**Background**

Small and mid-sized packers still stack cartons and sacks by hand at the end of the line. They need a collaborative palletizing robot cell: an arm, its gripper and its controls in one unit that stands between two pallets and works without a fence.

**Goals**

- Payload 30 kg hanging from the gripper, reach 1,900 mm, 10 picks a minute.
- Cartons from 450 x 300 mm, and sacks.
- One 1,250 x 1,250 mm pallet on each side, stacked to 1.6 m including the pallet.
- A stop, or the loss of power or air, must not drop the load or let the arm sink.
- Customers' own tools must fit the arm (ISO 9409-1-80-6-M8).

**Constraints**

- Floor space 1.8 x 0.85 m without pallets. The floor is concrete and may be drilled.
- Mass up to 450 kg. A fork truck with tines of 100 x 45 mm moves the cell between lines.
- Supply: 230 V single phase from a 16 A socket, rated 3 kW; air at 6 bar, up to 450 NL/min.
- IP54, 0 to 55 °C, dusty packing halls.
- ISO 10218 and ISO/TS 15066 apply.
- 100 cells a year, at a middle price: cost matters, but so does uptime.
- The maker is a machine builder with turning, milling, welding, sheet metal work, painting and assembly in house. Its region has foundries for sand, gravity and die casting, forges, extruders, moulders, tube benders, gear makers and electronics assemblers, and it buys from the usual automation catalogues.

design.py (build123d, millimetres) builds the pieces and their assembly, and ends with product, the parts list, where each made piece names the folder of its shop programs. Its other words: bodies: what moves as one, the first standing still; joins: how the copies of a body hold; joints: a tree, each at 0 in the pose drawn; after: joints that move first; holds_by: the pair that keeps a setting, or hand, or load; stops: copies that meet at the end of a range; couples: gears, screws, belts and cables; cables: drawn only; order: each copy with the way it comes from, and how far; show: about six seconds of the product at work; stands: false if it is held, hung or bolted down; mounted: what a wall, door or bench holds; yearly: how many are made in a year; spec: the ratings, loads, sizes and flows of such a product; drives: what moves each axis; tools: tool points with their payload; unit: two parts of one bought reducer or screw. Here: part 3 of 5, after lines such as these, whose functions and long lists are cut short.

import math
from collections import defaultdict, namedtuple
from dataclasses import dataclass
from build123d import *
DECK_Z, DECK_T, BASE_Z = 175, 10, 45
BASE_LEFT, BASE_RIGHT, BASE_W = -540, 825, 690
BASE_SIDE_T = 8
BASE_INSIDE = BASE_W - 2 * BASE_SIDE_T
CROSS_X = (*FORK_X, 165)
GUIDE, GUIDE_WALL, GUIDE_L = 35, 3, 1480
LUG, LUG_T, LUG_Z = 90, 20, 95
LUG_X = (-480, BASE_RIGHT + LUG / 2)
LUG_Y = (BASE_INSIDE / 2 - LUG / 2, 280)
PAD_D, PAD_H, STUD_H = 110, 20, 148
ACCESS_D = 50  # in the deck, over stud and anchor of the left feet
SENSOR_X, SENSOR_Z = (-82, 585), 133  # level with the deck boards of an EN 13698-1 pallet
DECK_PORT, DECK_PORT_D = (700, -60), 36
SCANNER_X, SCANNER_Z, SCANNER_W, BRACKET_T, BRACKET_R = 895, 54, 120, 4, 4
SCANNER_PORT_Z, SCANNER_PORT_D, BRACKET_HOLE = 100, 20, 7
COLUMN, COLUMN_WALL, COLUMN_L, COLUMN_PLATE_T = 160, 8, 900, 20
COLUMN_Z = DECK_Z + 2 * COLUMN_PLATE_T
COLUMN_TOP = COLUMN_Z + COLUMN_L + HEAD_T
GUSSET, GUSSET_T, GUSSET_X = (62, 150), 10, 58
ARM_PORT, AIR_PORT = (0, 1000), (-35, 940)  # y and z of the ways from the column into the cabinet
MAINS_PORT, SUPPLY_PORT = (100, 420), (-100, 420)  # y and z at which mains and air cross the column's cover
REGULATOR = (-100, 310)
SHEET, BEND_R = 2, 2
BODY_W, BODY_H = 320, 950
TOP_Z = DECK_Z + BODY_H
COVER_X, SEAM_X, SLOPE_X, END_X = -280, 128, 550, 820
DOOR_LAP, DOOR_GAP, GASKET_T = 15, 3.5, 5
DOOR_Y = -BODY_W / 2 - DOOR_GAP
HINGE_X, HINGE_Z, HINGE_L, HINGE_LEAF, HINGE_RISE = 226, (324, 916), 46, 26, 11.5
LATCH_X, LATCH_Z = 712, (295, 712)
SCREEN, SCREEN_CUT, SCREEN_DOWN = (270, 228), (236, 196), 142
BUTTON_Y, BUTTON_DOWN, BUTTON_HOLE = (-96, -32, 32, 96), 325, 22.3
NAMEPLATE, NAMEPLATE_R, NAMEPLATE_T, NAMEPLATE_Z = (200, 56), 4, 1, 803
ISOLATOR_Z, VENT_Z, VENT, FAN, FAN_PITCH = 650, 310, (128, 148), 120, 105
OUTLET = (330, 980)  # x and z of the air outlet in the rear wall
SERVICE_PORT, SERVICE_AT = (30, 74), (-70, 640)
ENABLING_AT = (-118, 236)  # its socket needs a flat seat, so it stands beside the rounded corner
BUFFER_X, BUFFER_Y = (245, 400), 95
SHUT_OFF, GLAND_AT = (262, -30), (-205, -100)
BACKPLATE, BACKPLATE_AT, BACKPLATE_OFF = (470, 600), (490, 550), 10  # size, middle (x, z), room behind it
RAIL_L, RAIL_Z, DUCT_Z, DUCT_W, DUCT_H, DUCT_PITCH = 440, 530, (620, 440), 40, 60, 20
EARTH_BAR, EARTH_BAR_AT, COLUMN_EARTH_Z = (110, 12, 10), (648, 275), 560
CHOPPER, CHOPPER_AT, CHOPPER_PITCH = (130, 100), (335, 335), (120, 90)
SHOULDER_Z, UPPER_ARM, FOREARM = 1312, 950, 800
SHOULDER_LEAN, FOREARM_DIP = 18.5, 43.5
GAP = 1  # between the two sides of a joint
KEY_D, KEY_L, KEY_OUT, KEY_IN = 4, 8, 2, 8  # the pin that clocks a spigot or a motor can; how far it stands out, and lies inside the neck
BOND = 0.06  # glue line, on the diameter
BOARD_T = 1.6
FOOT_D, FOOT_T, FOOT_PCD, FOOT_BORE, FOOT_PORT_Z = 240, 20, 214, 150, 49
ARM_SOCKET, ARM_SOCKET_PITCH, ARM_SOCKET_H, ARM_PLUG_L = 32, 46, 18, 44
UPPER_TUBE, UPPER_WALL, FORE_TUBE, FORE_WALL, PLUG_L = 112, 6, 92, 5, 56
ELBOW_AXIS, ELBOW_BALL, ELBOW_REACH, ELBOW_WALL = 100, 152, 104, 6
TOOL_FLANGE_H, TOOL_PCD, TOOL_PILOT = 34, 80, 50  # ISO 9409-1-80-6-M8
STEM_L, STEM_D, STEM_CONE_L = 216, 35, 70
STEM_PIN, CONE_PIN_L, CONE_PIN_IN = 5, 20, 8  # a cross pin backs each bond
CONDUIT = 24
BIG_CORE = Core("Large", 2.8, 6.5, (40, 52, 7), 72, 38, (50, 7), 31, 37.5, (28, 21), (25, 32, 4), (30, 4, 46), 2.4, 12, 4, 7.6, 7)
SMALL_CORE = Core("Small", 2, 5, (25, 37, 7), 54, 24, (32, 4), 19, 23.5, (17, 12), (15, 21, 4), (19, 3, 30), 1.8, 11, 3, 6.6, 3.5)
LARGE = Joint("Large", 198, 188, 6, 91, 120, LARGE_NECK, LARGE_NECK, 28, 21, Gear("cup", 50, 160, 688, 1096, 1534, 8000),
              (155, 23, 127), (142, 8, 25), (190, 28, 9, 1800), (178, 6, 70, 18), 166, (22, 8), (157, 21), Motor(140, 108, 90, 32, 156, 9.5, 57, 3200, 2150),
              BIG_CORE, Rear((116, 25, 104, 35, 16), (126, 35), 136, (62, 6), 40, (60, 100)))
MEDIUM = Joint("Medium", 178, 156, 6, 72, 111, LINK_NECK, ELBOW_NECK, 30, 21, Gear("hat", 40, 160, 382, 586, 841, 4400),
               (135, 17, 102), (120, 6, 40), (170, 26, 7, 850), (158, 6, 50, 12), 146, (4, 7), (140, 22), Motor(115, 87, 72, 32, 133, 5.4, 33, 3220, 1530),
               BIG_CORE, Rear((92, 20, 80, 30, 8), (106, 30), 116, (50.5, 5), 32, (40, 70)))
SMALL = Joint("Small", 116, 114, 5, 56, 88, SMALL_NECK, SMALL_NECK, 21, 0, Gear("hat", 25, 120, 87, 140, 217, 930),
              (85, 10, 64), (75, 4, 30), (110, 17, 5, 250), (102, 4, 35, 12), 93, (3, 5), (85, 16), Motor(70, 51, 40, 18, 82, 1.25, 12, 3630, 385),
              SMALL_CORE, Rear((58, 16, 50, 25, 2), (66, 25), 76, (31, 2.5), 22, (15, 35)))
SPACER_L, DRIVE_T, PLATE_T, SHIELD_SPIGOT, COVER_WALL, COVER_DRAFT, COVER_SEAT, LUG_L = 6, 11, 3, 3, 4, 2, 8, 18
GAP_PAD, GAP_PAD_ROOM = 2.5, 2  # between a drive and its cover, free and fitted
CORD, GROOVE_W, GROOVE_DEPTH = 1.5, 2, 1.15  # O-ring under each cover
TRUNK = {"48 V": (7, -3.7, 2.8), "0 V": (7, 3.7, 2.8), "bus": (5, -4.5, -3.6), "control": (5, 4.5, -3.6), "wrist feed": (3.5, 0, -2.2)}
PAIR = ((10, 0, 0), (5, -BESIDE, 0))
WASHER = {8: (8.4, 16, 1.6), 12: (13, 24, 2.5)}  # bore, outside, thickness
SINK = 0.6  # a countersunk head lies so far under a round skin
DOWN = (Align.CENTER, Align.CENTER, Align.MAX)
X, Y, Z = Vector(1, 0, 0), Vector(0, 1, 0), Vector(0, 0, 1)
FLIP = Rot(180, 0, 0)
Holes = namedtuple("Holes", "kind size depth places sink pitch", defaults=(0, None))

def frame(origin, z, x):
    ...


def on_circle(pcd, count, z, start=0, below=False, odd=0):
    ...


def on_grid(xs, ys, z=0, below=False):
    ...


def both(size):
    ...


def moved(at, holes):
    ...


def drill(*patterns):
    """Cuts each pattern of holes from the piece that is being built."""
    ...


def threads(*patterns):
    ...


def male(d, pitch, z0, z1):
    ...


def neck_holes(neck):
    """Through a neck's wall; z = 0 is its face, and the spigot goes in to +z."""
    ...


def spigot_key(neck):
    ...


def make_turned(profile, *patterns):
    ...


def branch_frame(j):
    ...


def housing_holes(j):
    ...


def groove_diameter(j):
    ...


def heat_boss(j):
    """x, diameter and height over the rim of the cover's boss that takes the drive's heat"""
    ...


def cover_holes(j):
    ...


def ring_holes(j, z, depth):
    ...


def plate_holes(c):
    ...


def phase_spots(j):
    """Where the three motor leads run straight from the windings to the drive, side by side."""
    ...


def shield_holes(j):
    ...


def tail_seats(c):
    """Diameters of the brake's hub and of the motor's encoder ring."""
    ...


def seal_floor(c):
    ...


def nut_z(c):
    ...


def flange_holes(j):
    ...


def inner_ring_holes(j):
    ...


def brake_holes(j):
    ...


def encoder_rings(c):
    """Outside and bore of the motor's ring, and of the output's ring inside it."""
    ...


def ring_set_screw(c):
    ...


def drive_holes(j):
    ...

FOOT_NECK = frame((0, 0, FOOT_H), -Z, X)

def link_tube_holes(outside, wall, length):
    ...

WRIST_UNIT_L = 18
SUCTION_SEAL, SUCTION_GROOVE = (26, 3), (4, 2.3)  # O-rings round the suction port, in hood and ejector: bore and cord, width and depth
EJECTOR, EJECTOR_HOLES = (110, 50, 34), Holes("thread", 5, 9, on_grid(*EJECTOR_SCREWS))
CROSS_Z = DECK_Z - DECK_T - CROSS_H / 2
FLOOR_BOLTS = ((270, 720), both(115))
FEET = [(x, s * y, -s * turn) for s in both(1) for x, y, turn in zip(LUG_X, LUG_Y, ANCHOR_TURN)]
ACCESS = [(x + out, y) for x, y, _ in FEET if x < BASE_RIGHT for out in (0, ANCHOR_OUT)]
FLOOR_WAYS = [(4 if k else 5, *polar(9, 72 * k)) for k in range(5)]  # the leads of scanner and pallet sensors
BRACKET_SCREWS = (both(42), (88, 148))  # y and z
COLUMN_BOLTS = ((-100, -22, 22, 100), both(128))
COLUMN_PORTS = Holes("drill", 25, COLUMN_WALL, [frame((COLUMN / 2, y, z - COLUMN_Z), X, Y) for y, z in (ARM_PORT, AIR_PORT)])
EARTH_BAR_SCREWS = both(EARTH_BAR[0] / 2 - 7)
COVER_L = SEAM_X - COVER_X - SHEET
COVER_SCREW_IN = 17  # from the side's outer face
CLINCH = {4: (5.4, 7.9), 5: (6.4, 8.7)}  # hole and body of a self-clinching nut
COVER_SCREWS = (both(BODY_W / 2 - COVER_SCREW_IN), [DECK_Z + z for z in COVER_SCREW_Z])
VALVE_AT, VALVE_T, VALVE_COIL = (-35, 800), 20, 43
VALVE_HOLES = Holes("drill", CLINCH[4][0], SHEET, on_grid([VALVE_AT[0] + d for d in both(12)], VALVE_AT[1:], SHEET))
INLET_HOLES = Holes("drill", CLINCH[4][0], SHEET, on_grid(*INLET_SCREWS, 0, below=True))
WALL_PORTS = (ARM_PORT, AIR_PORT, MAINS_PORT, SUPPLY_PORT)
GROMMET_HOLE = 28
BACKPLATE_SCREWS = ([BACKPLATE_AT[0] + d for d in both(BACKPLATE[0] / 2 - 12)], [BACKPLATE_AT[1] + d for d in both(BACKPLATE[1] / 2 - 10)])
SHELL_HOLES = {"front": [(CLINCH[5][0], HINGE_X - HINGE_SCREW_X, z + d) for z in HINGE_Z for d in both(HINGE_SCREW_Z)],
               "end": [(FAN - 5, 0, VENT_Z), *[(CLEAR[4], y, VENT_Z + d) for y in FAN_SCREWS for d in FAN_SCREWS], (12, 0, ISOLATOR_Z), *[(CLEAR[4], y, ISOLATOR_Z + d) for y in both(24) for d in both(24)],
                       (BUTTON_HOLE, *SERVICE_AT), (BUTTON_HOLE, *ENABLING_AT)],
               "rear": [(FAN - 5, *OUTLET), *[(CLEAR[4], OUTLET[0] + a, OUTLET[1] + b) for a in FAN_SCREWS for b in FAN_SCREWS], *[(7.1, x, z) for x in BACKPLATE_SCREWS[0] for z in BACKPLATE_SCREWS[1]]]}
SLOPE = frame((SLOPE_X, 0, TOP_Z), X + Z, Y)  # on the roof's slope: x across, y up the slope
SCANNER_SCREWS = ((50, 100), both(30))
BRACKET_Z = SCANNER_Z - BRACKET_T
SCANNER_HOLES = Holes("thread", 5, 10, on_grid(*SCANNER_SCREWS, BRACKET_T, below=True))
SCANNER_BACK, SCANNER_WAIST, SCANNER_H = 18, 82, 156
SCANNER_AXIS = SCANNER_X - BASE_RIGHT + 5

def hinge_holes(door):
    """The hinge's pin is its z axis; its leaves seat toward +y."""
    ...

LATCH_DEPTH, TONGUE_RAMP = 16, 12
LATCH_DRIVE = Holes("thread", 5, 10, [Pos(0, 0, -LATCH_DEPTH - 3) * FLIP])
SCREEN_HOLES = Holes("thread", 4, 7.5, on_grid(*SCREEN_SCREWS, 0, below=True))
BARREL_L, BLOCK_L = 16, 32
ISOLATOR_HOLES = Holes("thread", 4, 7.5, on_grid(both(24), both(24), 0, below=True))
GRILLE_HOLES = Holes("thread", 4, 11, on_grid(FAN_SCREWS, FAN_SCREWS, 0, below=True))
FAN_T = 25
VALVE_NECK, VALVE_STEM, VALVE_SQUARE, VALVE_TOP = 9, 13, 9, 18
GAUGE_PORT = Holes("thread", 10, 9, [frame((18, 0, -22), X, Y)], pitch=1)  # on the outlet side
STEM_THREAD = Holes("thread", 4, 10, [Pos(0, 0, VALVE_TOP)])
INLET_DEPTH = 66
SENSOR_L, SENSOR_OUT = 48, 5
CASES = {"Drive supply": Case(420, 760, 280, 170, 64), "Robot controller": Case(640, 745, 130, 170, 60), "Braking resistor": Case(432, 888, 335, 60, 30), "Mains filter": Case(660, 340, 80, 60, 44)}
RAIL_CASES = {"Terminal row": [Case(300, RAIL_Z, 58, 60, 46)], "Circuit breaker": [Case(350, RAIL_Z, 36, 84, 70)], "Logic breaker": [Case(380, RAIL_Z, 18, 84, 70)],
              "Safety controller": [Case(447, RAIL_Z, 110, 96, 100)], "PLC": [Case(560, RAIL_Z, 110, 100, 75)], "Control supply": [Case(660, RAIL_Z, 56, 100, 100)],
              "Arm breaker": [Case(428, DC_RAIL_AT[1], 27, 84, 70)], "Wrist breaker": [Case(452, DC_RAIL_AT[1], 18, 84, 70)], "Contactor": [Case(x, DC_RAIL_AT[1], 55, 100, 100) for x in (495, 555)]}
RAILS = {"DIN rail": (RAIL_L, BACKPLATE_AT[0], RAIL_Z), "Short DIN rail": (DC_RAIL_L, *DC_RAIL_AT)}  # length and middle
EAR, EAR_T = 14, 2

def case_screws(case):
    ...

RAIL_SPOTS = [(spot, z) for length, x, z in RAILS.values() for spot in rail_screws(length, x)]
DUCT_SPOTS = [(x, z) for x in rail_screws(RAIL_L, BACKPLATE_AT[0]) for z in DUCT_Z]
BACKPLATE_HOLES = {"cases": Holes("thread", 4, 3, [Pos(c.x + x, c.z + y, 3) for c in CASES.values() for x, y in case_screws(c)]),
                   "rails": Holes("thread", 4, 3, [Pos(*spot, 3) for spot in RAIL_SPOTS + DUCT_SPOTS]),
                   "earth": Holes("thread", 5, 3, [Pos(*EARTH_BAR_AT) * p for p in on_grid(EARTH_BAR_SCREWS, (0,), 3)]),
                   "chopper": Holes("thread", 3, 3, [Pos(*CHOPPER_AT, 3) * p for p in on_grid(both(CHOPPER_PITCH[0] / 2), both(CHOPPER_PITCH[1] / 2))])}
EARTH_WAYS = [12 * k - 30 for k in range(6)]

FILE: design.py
def make_weld_stud():
    return make_turned([(0, 0), (7.5, 0), (7.5, 1), (6, 1), (6, 12, 0.5), (0, 12)])


def make_clinch_nut(d):
    hole, body = CLINCH[d]
    return make_turned([(d, -0.9), (hole, -0.9), (hole, 0), (body, 0), (body, 2), (d, 2)])


def make_standoff(length):
    """Hexagon standoff M3, with a stud of 6 below z = 0."""
    with BuildPart() as standoff:
        with BuildSketch():
            RegularPolygon(2.75, 6, major_radius=False)
        extrude(amount=length)
        Cylinder(1.5, 6, align=DOWN)
        drill(Holes("thread", 3, 9, [Pos(0, 0, length)]))
    return standoff.part


def make_o_ring(bore, cord):
    with BuildPart() as ring:
        Torus((bore + cord) / 2, cord / 2)
    return ring.part


# ---------------------------------------------------------------- list of pieces

PIECES, PLACES, BODIES, JOINS, ORDER = {}, defaultdict(list), defaultdict(list, frame=[]), [], []
SILVER, WHITE, BLACK, GREY, BRIGHT = "#a6abae paint", "#e4e6ee paint", "#101214 paint", "#8e8d89 paint", "aluminium"
STEEL, SHEET_STEEL, BAR, CAST = "mild steel S235", "steel DC01", "aluminium 6061-T6", "aluminium A356"


def made(name, material, finish, **more):
    PIECES[name] = {"folder": name.lower().replace(" ", "_"), "material": material, "finish": finish, **more}


def bought(name, what, material, finish, grams, **more):
    PIECES[name] = {"bought": what, "material": material, "finish": finish, "grams": round(grams, 1), **more}


for name in ("Deck", "Base side", "Base end", "Base nose", "Cross tube", "Pallet guide", "Foot lug", "Column pad", "Column sole", "Column tube", "Column head", "Gusset", "Scanner bracket"):
    made(name, STEEL, BLACK)
for name in ("Cabinet shell", "Cabinet roof", "Cabinet wall", "Cabinet floor", "Door"):
    made(name, SHEET_STEEL, WHITE)
made("Door stiffener", STEEL, WHITE)
for name in ("Column cover", "Column front lid", "Column rear lid", "Column back"):
    made(name, SHEET_STEEL, GREY)
for name in ("Upper arm root", "Upper arm tube", "Upper arm end", "Forearm root", "Forearm tube", "Forearm end"):
    made(name, BAR, "#17191b paint")
for name in ("Tool flange", "Stem cone", "Stem tube", "Stem rib", "Stem foot"):
    made(name, BAR, BRIGHT)
made("Arm foot", BAR, SILVER)
made("Elbow casting", CAST, SILVER)
made("Socket bridge", "galvanised steel DX51D", "zinc steel")
made("Backplate", "galvanised steel DX51D", "zinc steel")
made("Nameplate", "aluminium 5052-H32", "#23263a paint")
made("Gripper box", "aluminium 6063-T6", BRIGHT)
made("Box end", BAR, "#d8101c paint")
made("Box exhaust end", BAR, "#d8101c paint")
made("Suction hood", "ABS", "white plastic")
made("Foam ring", "foam", "#e0452f foam")
made("Chopper board", "FR4", "green")

for j in (LARGE, MEDIUM, SMALL):
    g, m = j.gear, j.motor
    made(f"{j.name} housing", CAST, SILVER)
    made(f"{j.name} cover", CAST, SILVER)
    made(f"{j.name} motor can", BAR, BRIGHT)
    made(f"{j.name} rotor shaft", "alloy steel 42CrMo4", "steel")
    made(f"{j.name} shaft sleeve", "alloy steel 42CrMo4", "steel")
    made(f"{j.name} end shield", BAR, BRIGHT)
    made(f"{j.name} output flange", "aluminium 7075-T6", BRIGHT)
    made(f"{j.name} cable tube", BAR, BRIGHT)
    made(f"{j.name} encoder board", "FR4", "green")
    reducer = f"strain wave reducer, high torque {g.form} unit {g.size} with crossed roller bearing, {g.ratio} to 1, {g.rated} N m, peak {g.peak} N m, tilting moment {j.ring[3]} N m"
    outer, inner, rigid, flexible, wave = (g.grams * share for share in ((0.17, 0.34, 0.27, 0.07, 0.15) if j.cup else (0.28, 0.28, 0.185, 0.09, 0.165)))
    bought(f"{j.name} output bearing outer ring", reducer, "bearing steel", "grey steel", outer)
    bought(f"{j.name} output bearing inner ring", reducer, "bearing steel", "bright steel", inner, threads=threads(inner_ring_holes(j)))
    bought(f"{j.name} circular spline", reducer, "alloy steel", "blackened steel", rigid)
    bought(f"{j.name} flexspline", reducer, "alloy steel", "steel", flexible)
    bought(f"{j.name} wave generator", reducer, "alloy steel", "bright steel", wave)
    copper = 300 if j.core is BIG_CORE else 85  # grams in the end windings
    motor = f"frameless torque motor {m.stator} x {m.stack}, bore {m.bore}, {m.torque} N m, 48 V, {m.amps} A, {m.rpm} rpm"
    bought(f"{j.name} stator", motor, "laminated silicon steel", "steel", 0.7 * m.grams - copper)
    bought(f"{j.name} windings", motor, "copper, potted", "copper", copper)
    bought(f"{j.name} rotor", motor, "steel ring with neodymium magnets", "nickel", 0.3 * m.grams)
    bought(f"{j.name} output seal", f"rotary shaft seal {j.face[0]} x {j.ring[0]} x {j.core.seal[1]}, NBR", "rubber NBR", "black rubber", j.ring[0] * j.core.seal[1] / 36)
    PIECES[f"{j.name} cover O-ring"] = {"bought": f"ORING {groove_diameter(j) - CORD:g}x{CORD}", "material": "rubber NBR"}
    outside, length, _, _, torque = j.rear.brake
    brake, bulk = f"spring-applied brake {torque} N m, 24 V, hollow, bore {tail_seats(j.core)[0]} with two flats", outside ** 2 * length
    bought(f"{j.name} brake", brake, "steel, copper coil", "blackened steel", round(bulk / 280, -1))
    bought(f"{j.name} brake disc", brake, "steel with friction lining", "brown", round(bulk / 1700, -1))
    drive = "hollow EtherCAT servo drive 48 V, {} A, peak {} A, with 24 V logic and brake supply, safe torque off, safe brake control and FSoE".format(*j.rear.amps)
    bought(f"{j.name} servo drive", drive, "glass-epoxy boards on an aluminium plate", "dark green", round(j.rear.board ** 2 / 72, -1))
    bought(f"{j.name} gap pad", f"thermal gap pad {j.rear.pad} x {GAP_PAD}, 5 W/m K, tacky", "silicone", "grey rubber", j.rear.pad ** 2 / 170)

for c, weight in ((BIG_CORE, 1), (SMALL_CORE, 0.3)):
    made(f"{c.name} bearing plate", BAR, BRIGHT)
    for name, size, share in (("rotor", c.bearing, 1), ("tube", c.tube_bearing, 0.27)):
        bearing = "thin section ball bearing {} x {} x {}, radial, sealed".format(*size)
        bought(f"{c.name} {name} bearing inner ring", bearing, "bearing steel", "bright steel", 0.5 * size[0] * share)
        bought(f"{c.name} {name} bearing outer ring", bearing, "bearing steel", "bright steel", 0.55 * size[0] * share)
    end = c.tube_bearing[0]
    bought(f"{c.name} tube nut", f"thin nut M{end} x 1, with thread lock", "steel", "zinc steel", 9 * weight, threads=[{"male": False, "d": end, "pitch": 1, "from": [0, 0, 0], "to": [0, 0, c.tube_nut[1]]}])
    bought(f"{c.name} wave spring", f"wave spring washer for a bearing of {c.bearing[1]}, 100 N", "spring steel", "bright steel", c.bearing[1] / 31, flexible=True)
    bought(f"{c.name} motor encoder ring", f"magnetic nonius encoder ring {encoder_rings(c)[0][0]} on a hub, absolute 18 bit", "steel, bonded ferrite", "dark grey", 50 * weight, threads=threads(ring_set_screw(c)))
    bought(f"{c.name} output encoder ring", f"magnetic nonius encoder ring {encoder_rings(c)[1][0]}, absolute 19 bit", "steel, bonded ferrite", "dark grey", 8 * weight)
    bought(f"{c.name} input seal", f"rotary shaft seal {c.nose} x {c.seal[0]} x {c.seal[1]}, NBR", "rubber NBR", "black rubber", 8 * weight)

for length in (*[j.rear.posts[1] for j in (LARGE, MEDIUM, SMALL)], BACKPLATE_OFF):
    bought(f"Standoff {length}", f"hexagon standoff M3 x {length}, male and female", "brass", "nickel", length / 5, threads=male(3, 0.5, 0, -6) + threads(Holes("thread", 3, 9, [Pos(0, 0, length)])))
for tube in (UPPER_TUBE, FORE_TUBE):
    bought(f"Hose band {tube}", f"band clamp {tube} with conduit clip {CONDUIT}", "stainless steel", "chrome", 90)
NUT_THREAD = [{"male": False, "d": 22, "pitch": 1.5, "from": [0, 0, 0], "to": [0, 0, -5]}]
BARREL_THREAD = male(22, 1.5, 0, -BARREL_L)
SCANNER, LATCH, HINGE = "safety laser scanner 24 V 7 W, 275 degrees, two OSSD outputs", "quarter-turn latch 22, slotted", "cabinet hinge 46, 180 degrees"
TOUCHSCREEN, ISOLATOR, SHUT_OFF_VALVE = "touchscreen 12 inch, 24 V 18 W, IP65", "main switch 32 A, 2-pole, 230 V, plate 64 x 64", "panel shut-off air valve for tube 10, neck M22 x 1.5"
bought("Spacer", f"spacer sleeve 3.2 x 6 x {SPACER_L}", "brass", "nickel", 1)
bought("Levelling foot", f"levelling foot M20, pad {PAD_D}, with anchor tab and hexagon socket", "stainless steel", "stainless steel", 1650, threads=male(20, 2.5, PAD_H + 26, STUD_H))
bought("Deck plug", f"hole plug {ACCESS_D}", "rubber EPDM", "black rubber", 9)
bought("Door gasket", f"self-adhesive hollow seal {DOOR_LAP - 4} x {GASKET_T}, EPDM sponge, 35 N a metre", "foam", "black foam", 35)
ARM_CONNECTOR = "keyed hybrid connector, 3 x 70 A, Ethernet and four signals, IP65"
bought("Arm socket", f"flange socket of a {ARM_CONNECTOR}", "zinc, PA6", "nickel", 110, threads=male(ARM_SOCKET, 1.5, -ARM_SOCKET_H, -6))
bought("Arm plug", f"cable plug of a {ARM_CONNECTOR}", "zinc, PA6", "nickel", 150, threads=[{"male": False, "d": ARM_SOCKET, "pitch": 1.5, "from": [0, 0, 0], "to": [0, 0, 10]}])
bought("Tool socket", "panel socket M12 x 1, 8 poles, 24 V 2 A, IP67", "brass", "nickel", 12, threads=male(12, 1, 0, -WRIST_UNIT_L))
bought("Guide button", "push button M12 x 1, 24 V, IP67", "brass", "nickel", 12, threads=male(12, 1, 0, -WRIST_UNIT_L))
bought("Enabling socket", "panel socket M22 x 1.5, 8 poles, 24 V, IP65, for a three-position enabling switch", "PA6", "black plastic", 20, threads=BARREL_THREAD)
bought("Service port", "service port M22 x 1.5, Ethernet and USB under a flap, IP65", "PA6", "#8f8d84 plastic", 40, threads=BARREL_THREAD)
bought("Pallet sensor", "photoelectric sensor M18, 24 V", "brass", "nickel", 50, threads=male(18, 1, 0, 8 - SENSOR_L))
bought("Sensor nut", "thin nut M18 x 1", "brass", "blackened steel", 8, threads=[{"male": False, "d": 18, "pitch": 1, "from": [0, 0, 0], "to": [0, 0, 4]}])
bought("Scanner body", SCANNER, "aluminium", "#e2b81c paint", 900, threads=threads(SCANNER_HOLES))
bought("Scanner window", SCANNER, "PC", "black plastic", 300)
bought("Scanner lamp", SCANNER, "PC", "#35e08a plastic", 4)
bought("Hinge frame leaf", HINGE, "zinc", "chrome", 80)
bought("Hinge door leaf", HINGE, "zinc", "chrome", 60, threads=threads(hinge_holes(True)))
bought("Latch body", LATCH, "zinc", "chrome", 35, threads=male(22, 1.5, 0, -LATCH_DEPTH))
bought("Latch spindle", LATCH, "zinc", "chrome", 20, threads=threads(LATCH_DRIVE))
bought("Latch tongue", "cranked tongue 42 with long ramps, for a square of 8", "steel", "zinc steel", 20)
bought("Panel nut", "panel nut M22 x 1.5", "brass", "nickel", 10, threads=NUT_THREAD)
bought("Touchscreen", TOUCHSCREEN, "PC-ABS", "#5a5750 plastic", 1200, threads=threads(SCREEN_HOLES))
bought("Screen glass", TOUCHSCREEN, "glass", "#cfcdbd plastic", 190)
for name, what, finish, grams in (("Mode selector", "key selector switch 22 mm, 2 positions", "black plastic", 25), ("Emergency stop", "emergency stop button 22 mm, twist release", "#c8202c plastic", 35),
                                  ("Push button", "industrial push button 22 mm, flush", "#e8e4d8 plastic", 20)):
    bought(name, f"{what}, with two contacts 24 V 10 A", "PA6", finish, grams, threads=BARREL_THREAD)
    bought(f"{name} contacts", PIECES[name]["bought"], "PA6", "dark grey plastic", 30, threads=[{**NUT_THREAD[0], "to": [0, 0, 1 - BARREL_L]}])
bought("Isolator plate", ISOLATOR, "PA6", "#c9a63a plastic", 30, threads=threads(ISOLATOR_HOLES))
bought("Isolator knob", ISOLATOR, "PA6", "#b0202c plastic", 30)
bought("Isolator switch", "switch body 32 A, 2-pole, 230 V", "PA6", "dark grey plastic", 150)
bought("Filter grille", "louvred fan filter 120, IP54", "ABS", "#d9d4c0 plastic", 120, threads=threads(GRILLE_HOLES))
bought("Fan", "axial fan 120 x 120 x 25, 24 V 4 W", "PBT", "black plastic", 160)
bought("Rubber buffer", "rubber buffer 44 x 17 with stud M8", "rubber NR", "black rubber", 45, threads=male(8, 1.25, 0, -12))
bought("Lid gland", "cable gland M22 x 1.5, IP65", "PA6", "black plastic", 25, threads=BARREL_THREAD)
bought("Shut-off valve", SHUT_OFF_VALVE, "brass", "nickel", 280, threads=male(22, 1.5, 0, VALVE_NECK) + threads(GAUGE_PORT))
bought("Pressure switch", "pressure switch 24 V, 10 bar, port M10 x 1", "PC", "dark grey plastic", 30, threads=male(10, 1, 0, -7))
bought("Valve stem", SHUT_OFF_VALVE, "brass", "nickel", 20, threads=threads(STEM_THREAD))
bought("Valve lever", f"valve lever for a square of {VALVE_SQUARE}", "PA6", "#f2bc0c plastic", 60)
bought("Air regulator", "air filter regulator for tube 10, neck M22 x 1.5, 10 bar, with gauge and coupling", "aluminium", "dark grey paint", 450, threads=BARREL_THREAD)
bought("Solenoid valve", "pneumatic solenoid valve 3/2 for tube 10, 24 V DC 3 W, bistable", "aluminium", "aluminium", 200)
bought("Mains inlet", "panel inlet IEC 60309, 230 V 16 A, IP67, with terminal hood and gland", "PA6", "#2c4f9e plastic", 160)
for name, ways in (("Grommet", PAIR), ("Arm grommet", TRUNK)):
    bought(name, f"sealing rubber grommet, {len(ways)} ways, for a hole of {GROMMET_HOLE}, IP65", "rubber EPDM", "black rubber", 6)
bought("Conduit elbow", f"conduit elbow M20 x 1.5 for {CONDUIT}", "PA6", "black plastic", 45, threads=male(20, 1.5, 0, -12))
bought("Hose coupler", f"quick coupler M20 x 1.5 for conduit {CONDUIT}, air and signal", "PA6, brass", "dark grey plastic", 110, threads=male(20, 1.5, 0, -8))
bought("Vacuum switch", "vacuum switch 24 V, port M10 x 1", "PC", "dark grey plastic", 30, threads=male(10, 1, 0, -7))
bought("Ejector", "multi-stage vacuum ejector, 6 bar, 380 NL/min, with non-return valve, release valve 24 V 2 W and silencer", "aluminium", "black plastic", 380, threads=threads(EJECTOR_HOLES))
bought("Sealing washer", "sealing washer 6.4 x 16 x 2, steel with a bonded rubber face", "steel", "zinc steel", 2)
bought("Filter screen", "self-adhesive filter screen 38", "stainless steel", "stainless steel", 4)
bought("Earth stud", "weld stud M6 x 12", "steel", "copper", 3, threads=male(6, 1, 1, 12))
bought("Earth nut", "serrated flange nut M6", "steel", "zinc steel", 3, threads=[{"male": False, "d": 6, "pitch": 1, "from": [0, 0, 0], "to": [0, 0, 6]}])
bought("Earth bar", f"earth bar, {len(EARTH_WAYS)} ways of 10 mm2, with locking screws", "brass", "nickel", 100)
for name, (length, _, _) in RAILS.items():
    bought(name, f"top hat rail 35 x 7.5 x {length}", "steel", "zinc steel", round(0.34 * length))
bought("Wire duct", f"slotted wire duct {DUCT_W} x {DUCT_H} x {RAIL_L}", "PVC", "grey plastic", 160)
for name, what, finish, grams in (("Drive supply", "enclosed power supply 230 V to 48 V, 3000 W, 62 A, with fan", "aluminium", 4000), ("Robot controller", "EtherCAT robot controller 24 V 30 W", "dark grey paint", 1400),
                                  ("Braking resistor", "aluminium-clad braking resistor 0.8 ohm 500 W, 5 kW for 5 s, with thermal cut-out", "aluminium", 1100), ("Mains filter", "mains filter 230 V 16 A", "nickel", 350)):
    bought(name, what, "aluminium case", finish, grams)
for name, what, finish, grams in (("Terminal row", "terminal blocks 6 mm2 for 24 V and 0 V, with rail clip", "grey plastic", 150), ("Circuit breaker", "circuit breaker C16, 2-pole, 230 V, with rail clip", "white plastic", 220),
                                  ("Arm breaker", "DC circuit breaker 63 A, 60 V, with rail clip", "white plastic", 170), ("Wrist breaker", "DC circuit breaker 32 A, 60 V, with rail clip", "white plastic", 120),
                                  ("Logic breaker", "DC circuit breaker 6 A, 60 V, with rail clip", "white plastic", 120),
                                  ("Contactor", "DC contactor 80 A, 60 V, coil 24 V 4 W, with mirror contact and rail clip", "dark grey plastic", 900),
                                  ("Safety controller", "safety controller 24 V 6 W, PL d, FSoE master with safe speed, position and torque limits, 16 inputs, 4 outputs, with rail clip", "#e2b81c plastic", 520),
                                  ("PLC", "PLC 24 V 12 W, 14 inputs, 10 outputs, with rail clip", "#4a545c plastic", 420), ("Control supply", "power supply 230 V to 24 V, 240 W, 10 A, with rail clip", "aluminium", 900)):
    bought(name, what, "PC V0", finish, grams)
PIECES.update({"Suction O-ring": {"bought": "ORING {}x{}".format(*SUCTION_SEAL), "material": "rubber NBR"}, "Foot locknut": {"bought": "ISO4032 M20"}, "Nut M8": {"bought": "ISO4032 M8"}, "Washer M8": {"bought": "ISO7089 M8"}, "Washer M12": {"bought": "ISO7089 M12"}, "Set screw M3x6": {"bought": "ISO4026 M3x6"},
               **{f"Clinch nut M{d}": {"bought": f"CLINCH M{d}"} for d in CLINCH}, "Clinch standoff": {"bought": f"STANDOFF M5x{BACKPLATE_OFF + SHEET}"}, "Foot dowel": {"bought": "ISO2338 10x30"}, "Tool dowel": {"bought": "ISO2338 8x18"},
               "Key pin": {"bought": f"ISO2338 {KEY_D}x{KEY_L}"}, "Stem cone pin": {"bought": f"ISO2338 {STEM_PIN}x{CONE_PIN_L}"}, "Stem foot pin": {"bought": f"ISO2338 {STEM_PIN}x{STEM_D}"}})

# ---------------------------------------------------------------- places and order of assembly

SCREW_NAMES = {"ISO4762": "Cap screw", "ISO7380": "Button screw", "ISO10642": "Countersunk screw"}


def axis_of(at):
    return Plane(at).z_dir


def place(piece, body, *places):
    names = [f"{piece}-{len(PLACES[piece]) + k + 1}" for k in range(len(places))]
    PLACES[piece] += places
    BODIES[body] += names
    return names


def step(steps, names, way=None, travel=0, onward=()):
    steps.append({"put": names, **({"path": [Vector(way) * travel, *onward]} if onward else {"from": way, "travel": travel} if way else {})})


def through_door(p):
    return [Vector(BACKPLATE_AT[0] - p.X, 0, BACKPLATE_AT[1] - p.Z), Y * -BODY_W]


def fit(steps, piece, body, at, way=None, travel=0, then=None):
    """Places one copy, or several, and returns the name or names; then gives the rest of the way out from a point."""
    places = at if isinstance(at, list) else [at]
    names = place(piece, body, *places)
    for some, first in zip([[name] for name in names] if then else [names], places):
        step(steps, some, way, travel, then(first.position + Vector(way) * travel) if then else ())
    return names if isinstance(at, list) else names[0]

def screw(steps, body, places, d, length, standard="ISO4762", sink=0, clear=4, then=None, lock=False, seal=False, **more):
    """A sealing screw has an O-ring in a groove under its head, which is left out"""
    name = f"{SCREW_NAMES[standard]} M{d}x{length}" + " with thread lock" * lock + " with head seal" * seal
    PIECES.setdefault(name, {"bought": f"{standard} M{d}x{length}", **more})
    by_way = defaultdict(list)
    for at in places:
        by_way[tuple(round(v, 6) for v in axis_of(at))].append(at * Pos(0, 0, -sink))
    return [n for way, same in by_way.items() for n in fit(steps, name, body, same, way, length + sink + clear, then)]


def bolt(steps, body, places, d, length, then=None):
    """A cap screw on an ISO 7089 washer."""
    fit(steps, f"Washer M{d}", body, places, axis_of(places[0]), length + 8, then)
    screw(steps, body, lifted(places, WASHER[d][2]), d, length, then=then)


def screw_neck(steps, body, at, neck):
    screw(steps, body, moved(at, neck_holes(neck)).places, neck.screw, neck.length, "ISO10642", SINK, lock=True, finish="zinc steel")


def bush(steps, body, wall, at, hole, length, travel=30, then=None, ways=()):
    """Lines a cable's hole through bare metal; with ways, it seals it."""
    name = f"Cable entry {hole:g} x {len(ways)}" if ways else f"Cable bush {hole:g} x {length}"
    what = f"sealing rubber cable entry, {len(ways)} ways, IP65," if ways else "rubber cable bush"
    bought(name, f"{what} for a hole of {hole:g}, {length} long", "rubber EPDM", "black rubber", hole * length / (260 if hole < 10 else 40 if ways else 120))
    join("press", wall, fit(steps, name, body, at, axis_of(at), travel, then))


def key_pin(steps, body, piece, at, hole):
    seat = at * hole.places[0]
    join("press", piece, fit(steps, "Key pin", body, seat * Pos(0, 0, -hole.depth), axis_of(seat), KEY_L + 2))


def group(name):
    ORDER.append({"group": name, "steps": []})
    return ORDER[-1]["steps"]


def join(kind, first, *others):
    JOINS.extend([first, other, kind] for other in others)


def lifted(places, height):
    return [at * Pos(0, 0, height) for at in places]


def build_base():
    steps = group("base")
    deck = fit(steps, "Deck", "frame", Pos(0, 0, DECK_Z - DECK_T))
    tubes = fit(steps, "Cross tube", "frame", [frame((x, BASE_INSIDE / 2, CROSS_Z), -Y, X) for x in CROSS_X], -Z, 80)
    end = fit(steps, "Base end", "frame", frame((BASE_RIGHT - BASE_SIDE_T, 0, 0), X, Y), X, 20)
    sides = [fit(steps, "Base side", "frame", frame((0, s * (BASE_W - BASE_SIDE_T) / 2 + BASE_SIDE_T / 2, 0), -Y, X), Y * s, 20) for s in both(1)]
    slant = (Z - X).normalized()
    nose = fit(steps, "Base nose", "frame", frame(Vector(BASE_LEFT, 0, DECK_Z - DECK_T) - slant * BRACKET_T - (X + Z) * 2, slant, -Y), slant, 20)
    join("weld", deck, *tubes, end, *sides, fit(steps, "Column pad", "frame", Pos(0, 0, DECK_Z), Z, 30))
    for s, side in zip(both(1), sides):
        guide = fit(steps, "Pallet guide", "frame", frame((BASE_RIGHT, s * (BASE_W + GUIDE) / 2, BASE_Z + GUIDE / 2), -X, Y * s), Y * s, 50)
        spots = [(x, s * y) for x, y in zip(LUG_X, LUG_Y)]
        join("weld", side, guide, nose, end, *tubes, fit(steps, "Foot lug", "frame", frame((*spots[0], LUG_Z), Z, Y * -s), -Z, 80))
        join("weld", end, fit(steps, "Foot lug", "frame", Pos(*spots[1], LUG_Z), X, 20))
    fit(steps, "Levelling foot", "frame", [Pos(x, y) * Rot(0, 0, turn) for x, y, turn in FEET], -Z, 110)
    fit(steps, "Foot locknut", "frame", [Pos(x, y, LUG_Z + LUG_T) for x, y, _ in FEET], Z, 80)
    join("press", deck, *fit(steps, "Deck plug", "frame", [Pos(*spot, DECK_Z) for spot in ACCESS], Z, 20))
    step(ORDER, ["@base"])
    for s in both(1):
        fit(ORDER, "Pallet sensor", "frame", [frame((x, s * (BASE_W / 2 + SENSOR_OUT), SENSOR_Z), Y * s, X) for x in SENSOR_X], Y * s, 90)
        fit(ORDER, "Sensor nut", "frame", [frame((x, s * BASE_W / 2, SENSOR_Z), Y * s, X) for x in SENSOR_X], Y * s, 20)
    at, steps = Pos(BASE_RIGHT, 0, BRACKET_Z), ORDER
    fit(steps, "Scanner bracket", "frame", at, X, 140)
    screw(steps, "frame", [frame((BASE_RIGHT + BRACKET_T, y, z), X, Y) for y in BRACKET_SCREWS[0] for z in BRACKET_SCREWS[1]], 6, 12, "ISO7380")
    bush(steps, "frame", end, frame((BASE_RIGHT + BRACKET_T, 0, SCANNER_PORT_Z), X, Y), SCANNER_PORT_D, BRACKET_T + BASE_SIDE_T)
    step(steps, place("Scanner body", "frame", at) + place("Scanner window", "frame", at) + place("Scanner lamp", "frame", at * Pos(SCANNER_AXIS + 36, 0, SCANNER_H - 6)), Z, 140)
    screw(steps, "frame", [at * p for p in on_grid(*SCANNER_SCREWS, 0, below=True)], 5, 10, "ISO7380")


def build_column():
    steps = group("column")
    sole = fit(steps, "Column sole", "frame", Pos(0, 0, COLUMN_Z - COLUMN_PLATE_T))
    tube = fit(steps, "Column tube", "frame", Pos(0, 0, COLUMN_Z), Z, 30)
    join("weld", tube, sole, fit(steps, "Column head", "frame", Pos(0, 0, COLUMN_Z + COLUMN_L), Z, 30))
    for s in both(1):
        for gusset in fit(steps, "Gusset", "frame", [frame((x - s * GUSSET_T / 2, s * COLUMN / 2, COLUMN_Z), X * s, Y * s) for x in both(GUSSET_X)], Y * s, 90):
            join("weld", gusset, tube, sole)
    for at, ways in zip(COLUMN_PORTS.places, (TRUNK.values(), PAIR)):
        bush(steps, "frame", tube, Pos(0, 0, COLUMN_Z) * at, COLUMN_PORTS.size, COLUMN_WALL, ways=ways)
    earth_bar(steps, COLUMN_BAR)
    step(ORDER, ["@column"], Z, 40)
    bolt(ORDER, "frame", on_grid(*COLUMN_BOLTS, COLUMN_Z), 12, 40, lambda p: [Y * p.Y])
    join("press", "Column head-1", *fit(ORDER, "Foot dowel", "frame", on_circle(FOOT_PCD, 2, COLUMN_TOP - 15, 90), Z, 20))


PLATE = frame((0, BODY_W / 2 - SHEET - BACKPLATE_OFF - 3, 0), -Y, X)  # the backplate's face
WALL = frame((SEAM_X, 0, 0), X, Y)
BACK = frame((COVER_X, 0, 0), X, Y)
END = frame((END_X, 0, 0), X, Y)
VALVE = Pos(*SHUT_OFF, TOP_Z)
EARTH_STUDS = {"Cabinet wall-1": WALL * Pos(-60, 520, SHEET), "Column back-1": BACK * Pos(60, 490, SHEET), "Door-1": frame((330, DOOR_Y, 560), Y, X),
               **{f"Column cover-{k + 1}": frame((-160, s * (BODY_W / 2 - SHEET), 560), Y * -s, X) for k, s in enumerate(both(1))}}

MAIN_BAR, COLUMN_BAR = PLATE * Pos(*EARTH_BAR_AT), frame((-COLUMN / 2, 0, COLUMN_EARTH_Z), -X, Y)


def earth_bar(steps, at):
    fit(steps, "Earth bar", "frame", at, axis_of(at), 20)
    screw(steps, "frame", [at * p for p in on_grid(EARTH_BAR_SCREWS, (0,), EARTH_BAR[2])], 5, 16, lock=True)


def earth_stud(steps, panel, body, then=None):
    at = EARTH_STUDS[panel]
    join("weld", panel, fit(steps, "Earth stud", body, at, axis_of(at), 20, then))  # stud weld
    fit(steps, "Earth nut", body, at * Pos(0, 0, 1), axis_of(at), 20, then)


def build_cabinet():
    steps = group("cabinet")
    shell = fit(steps, "Cabinet shell", "frame", Location())
    join("press", shell, *fit(steps, "Clinch nut M5", "frame", [frame((x, SHEET - BODY_W / 2, z), Y, X) for _, x, z in SHELL_HOLES["front"]], Y, 10, lambda p: [X * -200]))
    floor = fit(steps, "Cabinet floor", "frame", Pos(0, 0, DECK_Z), -Z, 20)
    wall = fit(steps, "Cabinet wall", "frame", WALL, -X, 20)
    roof = fit(steps, "Cabinet roof", "frame", Location(), Z, 300)
    join("weld", shell, floor, wall, roof)
    join("weld", wall, floor, roof)
    earth_stud(steps, wall, "frame", through_door)
    join("press", shell, *fit(steps, "Clinch standoff", "frame", [frame((x, BODY_W / 2, z), -Y, X) for x in BACKPLATE_SCREWS[0] for z in BACKPLATE_SCREWS[1]], Y, 20))
    join("snap", wall, fit(steps, "Arm grommet", "frame", WALL * Pos(*ARM_PORT), -X, 20))
    join("snap", wall, *fit(steps, "Grommet", "frame", [WALL * Pos(*p) * Rot(0, 0, turn) for p, turn in zip(WALL_PORTS[1:], (0, -90, -90))], -X, 20))
    join("press", wall, *fit(steps, "Clinch nut M4", "frame", [WALL * p * Pos(0, 0, -SHEET) * FLIP for p in VALVE_HOLES.places], -X, 10))
    fit(steps, "Solenoid valve", "frame", WALL * Pos(*VALVE_AT, SHEET), X, 20, through_door)
    screw(steps, "frame", lifted(moved(WALL, VALVE_HOLES).places, VALVE_T), 4, 25, then=through_door)
    out, screen = axis_of(SLOPE), SLOPE * Pos(0, -SCREEN_DOWN)
    step(steps, place("Touchscreen", "frame", screen) + place("Screen glass", "frame", screen), out, 60)
    screw(steps, "frame", lifted(moved(screen, SCREEN_HOLES).places, SHEET), 4, 8, "ISO7380", clear=60, then=through_door)
    for name, y in zip(("Mode selector", "Emergency stop", "Push button", "Push button"), BUTTON_Y):
        fit(steps, name, "frame", SLOPE * Pos(y, -BUTTON_DOWN), out, 30)
        fit(steps, f"{name} contacts", "frame", SLOPE * Pos(y, -BUTTON_DOWN, -SHEET), -out, 60, through_door)
    fit(steps, "Rubber buffer", "frame", on_grid(BUFFER_X, both(BUFFER_Y), TOP_Z), Z, 20)
    fit(steps, "Nut M8", "frame", on_grid(BUFFER_X, both(BUFFER_Y), TOP_Z - SHEET, below=True), -Z, 20, through_door)
    seat, turned = VALVE * Pos(0, 0, -SHEET), Rot(0, 0, -12)
    step(steps, place("Shut-off valve", "frame", seat) + place("Valve stem", "air valve", seat * turned), -Z, 60, through_door(seat.position - Z * 60))
    fit(steps, "Panel nut", "frame", VALVE * FLIP, Z, 20)
    fit(steps, "Pressure switch", "frame", seat * GAUGE_PORT.places[0], X, 20, through_door)
    fit(steps, "Valve lever", "air valve", VALVE * turned, Z, 30)
    screw(steps, "air valve", [VALVE * Pos(0, 0, 30)], 4, 12, sink=10)
    join("glue", shell, fit(steps, "Nameplate", "frame", END * Pos(0, NAMEPLATE_Z), X, 10))
    for name, spot in (("Service port", SERVICE_AT), ("Enabling socket", ENABLING_AT)):
        fit(steps, name, "frame", END * Pos(*spot), X, 30)
        fit(steps, "Panel nut", "frame", END * Pos(*spot, -SHEET), -X, 70, through_door)
    isolator = END * Pos(0, ISOLATOR_Z)
    step(steps, place("Isolator plate", "frame", isolator) + place("Isolator knob", "main switch", isolator), X, 20)
    fit(steps, "Isolator switch", "frame", isolator * Pos(0, 0, -SHEET), -X, 20, through_door)
    screw(steps, "frame", lifted(moved(isolator, ISOLATOR_HOLES).places, SHEET + 4), 4, 12, clear=50, then=through_door)
    inlet, outlet = END * Pos(0, VENT_Z), frame((OUTLET[0], BODY_W / 2, OUTLET[1]), Y, -X)
    fit(steps, "Filter grille", "frame", inlet, X, 20)
    fit(steps, "Fan", "frame", inlet * Pos(0, 0, -SHEET), -X, 20, through_door)
    screw(steps, "frame", lifted(moved(inlet, GRILLE_HOLES).places, SHEET + FAN_T), 4, 35, then=through_door)
    fit(steps, "Filter grille", "frame", outlet, Y, 20)
    screw(steps, "frame", lifted(moved(outlet, GRILLE_HOLES).places, SHEET), 4, 8, "ISO7380")
    step(ORDER, ["@cabinet"], Z, 1000)
    bolt(ORDER, "frame", on_grid(*FLOOR_BOLTS, DECK_Z + SHEET), 8, 12, through_door)
    bush(ORDER, "frame", "Deck-1", Pos(*DECK_PORT, DECK_Z + SHEET), DECK_PORT_D, DECK_T + SHEET, 80, through_door, FLOOR_WAYS)

    for s, half in zip(both(1), ("front", "rear")):
        steps = group(f"{half} cover")
        side = fit(steps, "Column cover", "frame", frame((SEAM_X - COVER_L / 2, s * BODY_W / 2, DECK_Z), Z, X * -s))
        for way in both(1):
            nuts = [frame((SEAM_X - COVER_L / 2 + way * (COVER_L / 2 - SHEET), s * (BODY_W / 2 - COVER_SCREW_IN), z), X * -way, Y) for z in COVER_SCREWS[1]]
            join("press", side, *fit(steps, "Clinch nut M5", "frame", nuts, X * -way, 10))
        join("weld", side, fit(steps, f"Column {half} lid", "frame", Pos(0, 0, TOP_Z - SHEET), Z, 20))
        earth_stud(steps, side, "frame")
        if s * GLAND_AT[1] > 0:
            fit(steps, "Lid gland", "frame", Pos(*GLAND_AT, TOP_Z), Z, 30)
            fit(steps, "Panel nut", "frame", Pos(*GLAND_AT, TOP_Z - SHEET), -Z, 30)
        step(ORDER, [f"@{half} cover"], Y * s, BODY_W)
    screw(ORDER, "frame", [WALL * p for p in on_grid(*COVER_SCREWS, SHEET)], 5, 10, "ISO7380", then=through_door)
    steps = group("column back")
    back = fit(steps, "Column back", "frame", BACK)
    earth_stud(steps, back, "frame")
    join("press", back, *fit(steps, "Clinch nut M4", "frame", [BACK * p * Pos(0, 0, -SHEET) * FLIP for p in INLET_HOLES.places], X, 10))
    fit(steps, "Mains inlet", "frame", BACK * Pos(*MAINS_PORT) * FLIP, -X, INLET_DEPTH + 10)
    screw(steps, "frame", lifted(moved(BACK, INLET_HOLES).places, 5), 4, 10)
    fit(steps, "Air regulator", "frame", frame((COVER_X, *REGULATOR), -X, -Y), -X, 30)
    fit(steps, "Panel nut", "frame", BACK * Pos(*REGULATOR, SHEET) * FLIP, X, 30)
    step(ORDER, ["@column back"], -X, INLET_DEPTH + 10)
    screw(ORDER, "frame", [BACK * p for p in on_grid(*COVER_SCREWS, 0, below=True)], 5, 10, "ISO7380")


def build_backplate():
    steps = group("backplate")
    fit(steps, "Backplate", "frame", PLATE * Pos(0, 0, -3))
    rails = {z: fit(steps, name, "frame", PLATE * Pos(x, z), -Y, 20) for name, (_, x, z) in RAILS.items()}
    fit(steps, "Wire duct", "frame", [PLATE * Pos(BACKPLATE_AT[0], z) for z in DUCT_Z], -Y, 20)
    screw(steps, "frame", [PLATE * Pos(*spot, 1) for spot in RAIL_SPOTS] + [PLATE * Pos(*spot, 2) for spot in DUCT_SPOTS], 4, 8, "ISO7380", clear=64)
    for name, cases in RAIL_CASES.items():
        for case in cases:
            join("clamp", rails[case.z], fit(steps, name, "frame", PLATE * Pos(case.x, case.z), X, BACKPLATE_AT[0] + BACKPLATE[0] / 2 + case.width - case.x))
    earth_bar(steps, MAIN_BAR)
    for name, case in CASES.items():
        fit(steps, name, "frame", PLATE * Pos(case.x, case.z), -Y, 110)
        screw(steps, "frame", [PLATE * Pos(case.x + x, case.z + y, EAR_T) for x, y in case_screws(case)], 4, 8, "ISO7380")
    posts = [PLATE * p * Pos(0, 0, -3) for p in BACKPLATE_HOLES["chopper"].places]
    fit(steps, f"Standoff {BACKPLATE_OFF}", "frame", posts, -Y, 20)
    fit(steps, "Chopper board", "frame", PLATE * Pos(*CHOPPER_AT, BACKPLATE_OFF), -Y, 100)
    screw(steps, "frame", lifted(posts, BACKPLATE_OFF + BOARD_T), 3, 8)
    step(ORDER, ["@backplate"], -Y, 340)
    screw(ORDER, "frame", [PLATE * p for p in on_grid(*BACKPLATE_SCREWS)], 5, 10, "ISO7380")


HINGE_AT = (HINGE_X, -BODY_W / 2 - HINGE_RISE)
LATCHES = [frame((LATCH_X, DOOR_Y - SHEET, z), -Y, X) for z in LATCH_Z]


def build_door():
    steps, face = group("door"), frame((0, DOOR_Y, 0), -Y, X)
    door = fit(steps, "Door", "door", face)
    join("weld", door, fit(steps, "Door stiffener", "door", face, Y, 30))  # stitch welds
    earth_stud(steps, door, "door")
    join("glue", door, fit(steps, "Door gasket", "door", face * Pos(0, 0, -GASKET_T), Y, 30))
    for k, at in enumerate(LATCHES):
        step(steps, place("Latch body", "door", at) + place("Latch spindle", f"latch {k + 1}", at), -Y, 30)
        fit(steps, "Panel nut", "door", at * Pos(0, 0, -SHEET), Y, 30)
        fit(steps, "Latch tongue", f"latch {k + 1}", at, Y, 20)
        screw(steps, f"latch {k + 1}", [at * LATCH_DRIVE.places[0] * Pos(0, 0, 0.2)], 5, 8, "ISO7380", lock=True)
    for z in HINGE_Z:
        at = Pos(*HINGE_AT, z)
        step(steps, place("Hinge door leaf", "door", at) + place("Hinge frame leaf", "frame", at), -Y, 20)
        screw(steps, "door", lifted(moved(at, hinge_holes(True)).places, SHEET), 5, 8, "ISO7380", lock=True)
    step(ORDER, ["@door"], -X, DOOR_LAP, [Y * -40])
    for z in HINGE_Z:
        screw(ORDER, "frame", moved(Pos(*HINGE_AT, z), hinge_holes(False)).places, 5, 12, sink=hinge_holes(False).sink)


# The arm: each joint has a frame for its housing and one for its output, which follows the neck that it is plugged into.
UPPER_WAY = Vector(0, -math.sin(math.radians(SHOULDER_LEAN)), math.cos(math.radians(SHOULDER_LEAN)))
FORE_WAY = Vector(0, -math.cos(math.radians(FOREARM_DIP)), -math.sin(math.radians(FOREARM_DIP)))
SHOULDER = Vector(LARGE.reach + GAP + LARGE.front, 0, SHOULDER_Z)
ELBOW = SHOULDER + UPPER_WAY * UPPER_ARM
ELBOW_LINK = frame(ELBOW - X * (MEDIUM.front + GAP), -X, FORE_WAY)
WRIST = ELBOW - X * (MEDIUM.front + GAP + ELBOW_AXIS) + FORE_WAY * FOREARM
WRIST_STEP = SMALL.front + GAP + SMALL.reach
HOUSING = [frame((0, 0, SHOULDER_Z - LARGE.front), -Z, X), frame(SHOULDER - X * LARGE.front, -X, UPPER_WAY), frame(ELBOW - X * MEDIUM.front, -X, -UPPER_WAY), frame(WRIST + X * SMALL.front, X, -FORE_WAY),
           frame(WRIST + X * WRIST_STEP - Y * SMALL.front, -Y, -X), frame(WRIST + (X - Y) * WRIST_STEP - Z * SMALL.front, -Z, Y)]
MODULES = (LARGE, LARGE, MEDIUM, SMALL, SMALL, SMALL)
BRANCH = [at * branch_frame(j) for at, j in zip(HOUSING, MODULES)]
TOOL_NECK = frame(HOUSING[5].position - Z * GAP, -Z, X)
OUTPUT = [neck * Pos(0, 0, -GAP) for neck in (Pos(0, 0, COLUMN_TOP) * FOOT_NECK, BRANCH[0], ELBOW_LINK, BRANCH[4], BRANCH[5], TOOL_NECK)]
TOOL = TOOL_NECK * Pos(0, 0, TOOL_FLANGE_H)
GRIPPER = TOOL * Pos(0, 0, STEM_L)
AXES = ("base", "shoulder", "elbow", "wrist pitch", "wrist yaw", "tool roll")
LINKS = ("frame", "turret", "upper arm", "forearm", "wrist 1", "wrist 2", "tool")
HOUSED_IN = ("turret", "upper arm", "upper arm", "forearm", "wrist 1", "wrist 2")
OUTPUT_ON = ("frame", "turret", "forearm", "wrist 1", "wrist 2", "tool")
PARTS = {}  # for each axis, the copies that drives and couples name


def build_joint(k):
    j, axis, case, output = MODULES[k], AXES[k], HOUSED_IN[k], OUTPUT_ON[k]
    c, spin, front = j.core, f"{axis} rotor", axis_of(HOUSING[k])
    at = lambda z=0: HOUSING[k] * Pos(0, 0, z)
    out = lambda z=0: OUTPUT[k] * Pos(0, 0, z)
    bearing = lambda z: place(f"{c.name} rotor bearing inner ring", spin, at(z)) + place(f"{c.name} rotor bearing outer ring", case, at(z))

    steps = group(f"{axis} shaft")
    shaft = fit(steps, f"{j.name} rotor shaft", spin, at())
    rotor = fit(steps, f"{j.name} rotor", spin, at(j.stack_z), -front, 120)
    rear = bearing(j.shield_z - c.bearing[2])
    step(steps, rear, -front, 60)

    steps = group(f"{axis} motor")
    can = fit(steps, f"{j.name} motor can", case, at())
    fore = bearing(j.hub_z - c.bearing[2])
    step(steps, fore, front, 20)
    fit(steps, f"{c.name} bearing plate", case, at(j.hub_z), front, 20)
    screw(steps, case, moved(at(j.hub_z), plate_holes(c)).places, 3, 8, lock=True)
    stator = place(f"{j.name} stator", case, at(j.stack_z)) + place(f"{j.name} windings", case, at(j.stack_z))
    step(steps, stator, -front, 90)
    step(steps, [f"@{axis} shaft"], -front, 160)
    fit(steps, f"{j.name} shaft sleeve", spin, at(), front, 90)
    steps_shield = group(f"{axis} shield")
    shield, leads = fit(steps_shield, f"{j.name} end shield", case, at(j.shield_z)), shield_holes(j)["leads"]
    for spot in phase_spots(j):
        bush(steps_shield, case, shield, at(j.shield_z) * Pos(*spot), leads.size, leads.depth)
    fit(steps_shield, f"{c.name} wave spring", case, at(j.shield_z - c.bearing[2] - c.spring), front, 20)
    ORDER.insert(-1, ORDER.pop())
    step(steps, [f"@{axis} shield"], -front, 60)
    screw(steps, case, moved(at(j.shield_z), shield_holes(j)["can"]).places, c.screw, 16)
    step(steps, place(f"{j.name} brake", case, at(j.brake_z)) + place(f"{j.name} brake disc", spin, at(j.brake_z)), -front, 50)
    screw(steps, case, moved(at(j.brake_z), brake_holes(j)).places, c.screw, j.rear.brake[3])
    fit(steps, f"{c.name} motor encoder ring", spin, at(j.encoder_z), -front, 20)
    hole = ring_set_screw(c)
    seat = at(j.encoder_z) * hole.places[0] * Pos(0, 0, 6.5 - hole.depth - BOND / 2)
    fit(steps, "Set screw M3x6", spin, seat, axis_of(seat), 14)
    join("glue", shaft, rotor)
    join("glue", can, stator[0])

    steps = group(f"{axis} flange")
    flange = fit(steps, f"{j.name} output flange", output, out())
    join("press", flange, fit(steps, f"{c.name} input seal", output, out(seal_floor(c) - c.seal[1]), -front, 20))
    key_pin(steps, output, flange, out(), flange_holes(j)["key"])

    steps = group(f"{axis} tube")
    tube = fit(steps, f"{j.name} cable tube", output, out())
    steady = place(f"{c.name} tube bearing inner ring", output, out(j.steady_z)) + place(f"{c.name} tube bearing outer ring", spin, at(j.steady_z))
    step(steps, steady, -front, 30)
    join("press", tube, steady[0])
    join("glue", tube, fit(steps, f"{c.name} output encoder ring", output, out(j.tail_z), -front, 20))

    steps = group(f"{axis} joint")
    housing = fit(steps, f"{j.name} housing", case, at())
    key = housing_holes(j)["key"]
    join("press", housing, fit(steps, "Key pin", case, at() * key.places[0] * Pos(0, 0, -key.depth), front, 100))
    step(steps, [f"@{axis} motor"], front, 190)
    held, driving = ("circular spline", "flexspline") if j.cup else ("flexspline", "circular spline")
    fixed = place(f"{j.name} {held}", case, at()) + place(f"{j.name} output bearing outer ring", case, at())
    turning = place(f"{j.name} {driving}", output, out()) + place(f"{j.name} output bearing inner ring", output, out())
    wave = place(f"{j.name} wave generator", spin, at())
    step(steps, fixed + turning + wave, front, 100)
    screw(steps, case, moved(at(), ring_holes(j, j.ring_z, 0)).places, *j.ring_screws[1:3], clear=26)
    join("press", housing, fit(steps, f"{j.name} output seal", case, at(-1 - c.seal[1]), front, 20))
    step(steps, [f"@{axis} flange"], front, 30)
    holes = flange_holes(j)["face"]
    screw(steps, output, moved(out(), holes).places, *j.face_screws[1:], sink=holes.sink, lock=True)
    step(steps, [f"@{axis} tube"], -front, 230)
    fit(steps, f"{c.name} tube nut", output, out(nut_z(c)), front, 20)
    posts = moved(at(j.shield_z), shield_holes(j)["posts"]).places
    fit(steps, f"Standoff {j.rear.posts[1]}", case, posts, -front, 70)
    fit(steps, f"{j.name} encoder board", case, at(j.board_z - BOARD_T), -front, 40)
    fit(steps, "Spacer", case, lifted(posts, j.rear.posts[1] + BOARD_T), -front, 40)
    drive = fit(steps, f"{j.name} servo drive", case, at(j.drive_z), -front, 40)
    screw(steps, case, moved(at(j.drive_z), drive_holes(j)).places, 3, 25)
    join("glue", drive, fit(steps, f"{j.name} gap pad", case, at(j.drive_z - DRIVE_T) * Pos(heat_boss(j)[0], 0), -front, 20))
    join("press", shaft, rear[0], fore[0], wave[0])
    PARTS[axis] = {"motor": [stator[0], rotor], "gear": [wave[0], fixed[0] if k < 2 else turning[0]]}


def close_joint(k):
    """The covers go on last, once each length of harness is threaded and plugged into its two drives."""
    j, case, back, cover = MODULES[k], HOUSED_IN[k], -axis_of(HOUSING[k]), HOUSING[k] * Pos(0, 0, -MODULES[k].length) * FLIP
    fit(ORDER, f"{j.name} cover O-ring", case, HOUSING[k] * Pos(0, 0, GROOVE_DEPTH - CORD / 2 - j.length), back, 30)
    fit(ORDER, f"{j.name} cover", case, cover, back, 40)
    screw(ORDER, case, moved(cover, cover_holes(j)).places, j.core.screw, 16, sink=cover_holes(j).sink, seal=True)

def build_link(name, body, start, end, fittings, length, bands, turn):
    """A tube between two necks, with its end fittings and conduit bands; returns the bands' frames."""
    steps, way, (root, tip) = group(body + " link"), -axis_of(start), fittings
    origin = start * Pos(0, 0, -root.length) * FLIP
    tube = fit(steps, f"{name} tube", body, origin)
    clips = [origin * Pos(0, 0, s) * Rot(0, 0, turn) for s in bands]
    for at in clips[::-1]:
        join("clamp", tube, fit(steps, f"Hose band {root.tube}", body, at, -way, length))
    for which, fitting, at, side in (("root", root, start, -way), ("end", tip, end, way)):
        piece = fit(steps, f"{name} {which}", body, at, side, 60)
        join("glue", tube, piece)
        key_pin(steps, body, piece, at, spigot_key(fitting.neck))
    screw(steps, body, moved(origin, link_tube_holes(root.tube, root.wall, length)).places, 6, 12, "ISO10642", SINK, finish="blackened steel")
    return clips
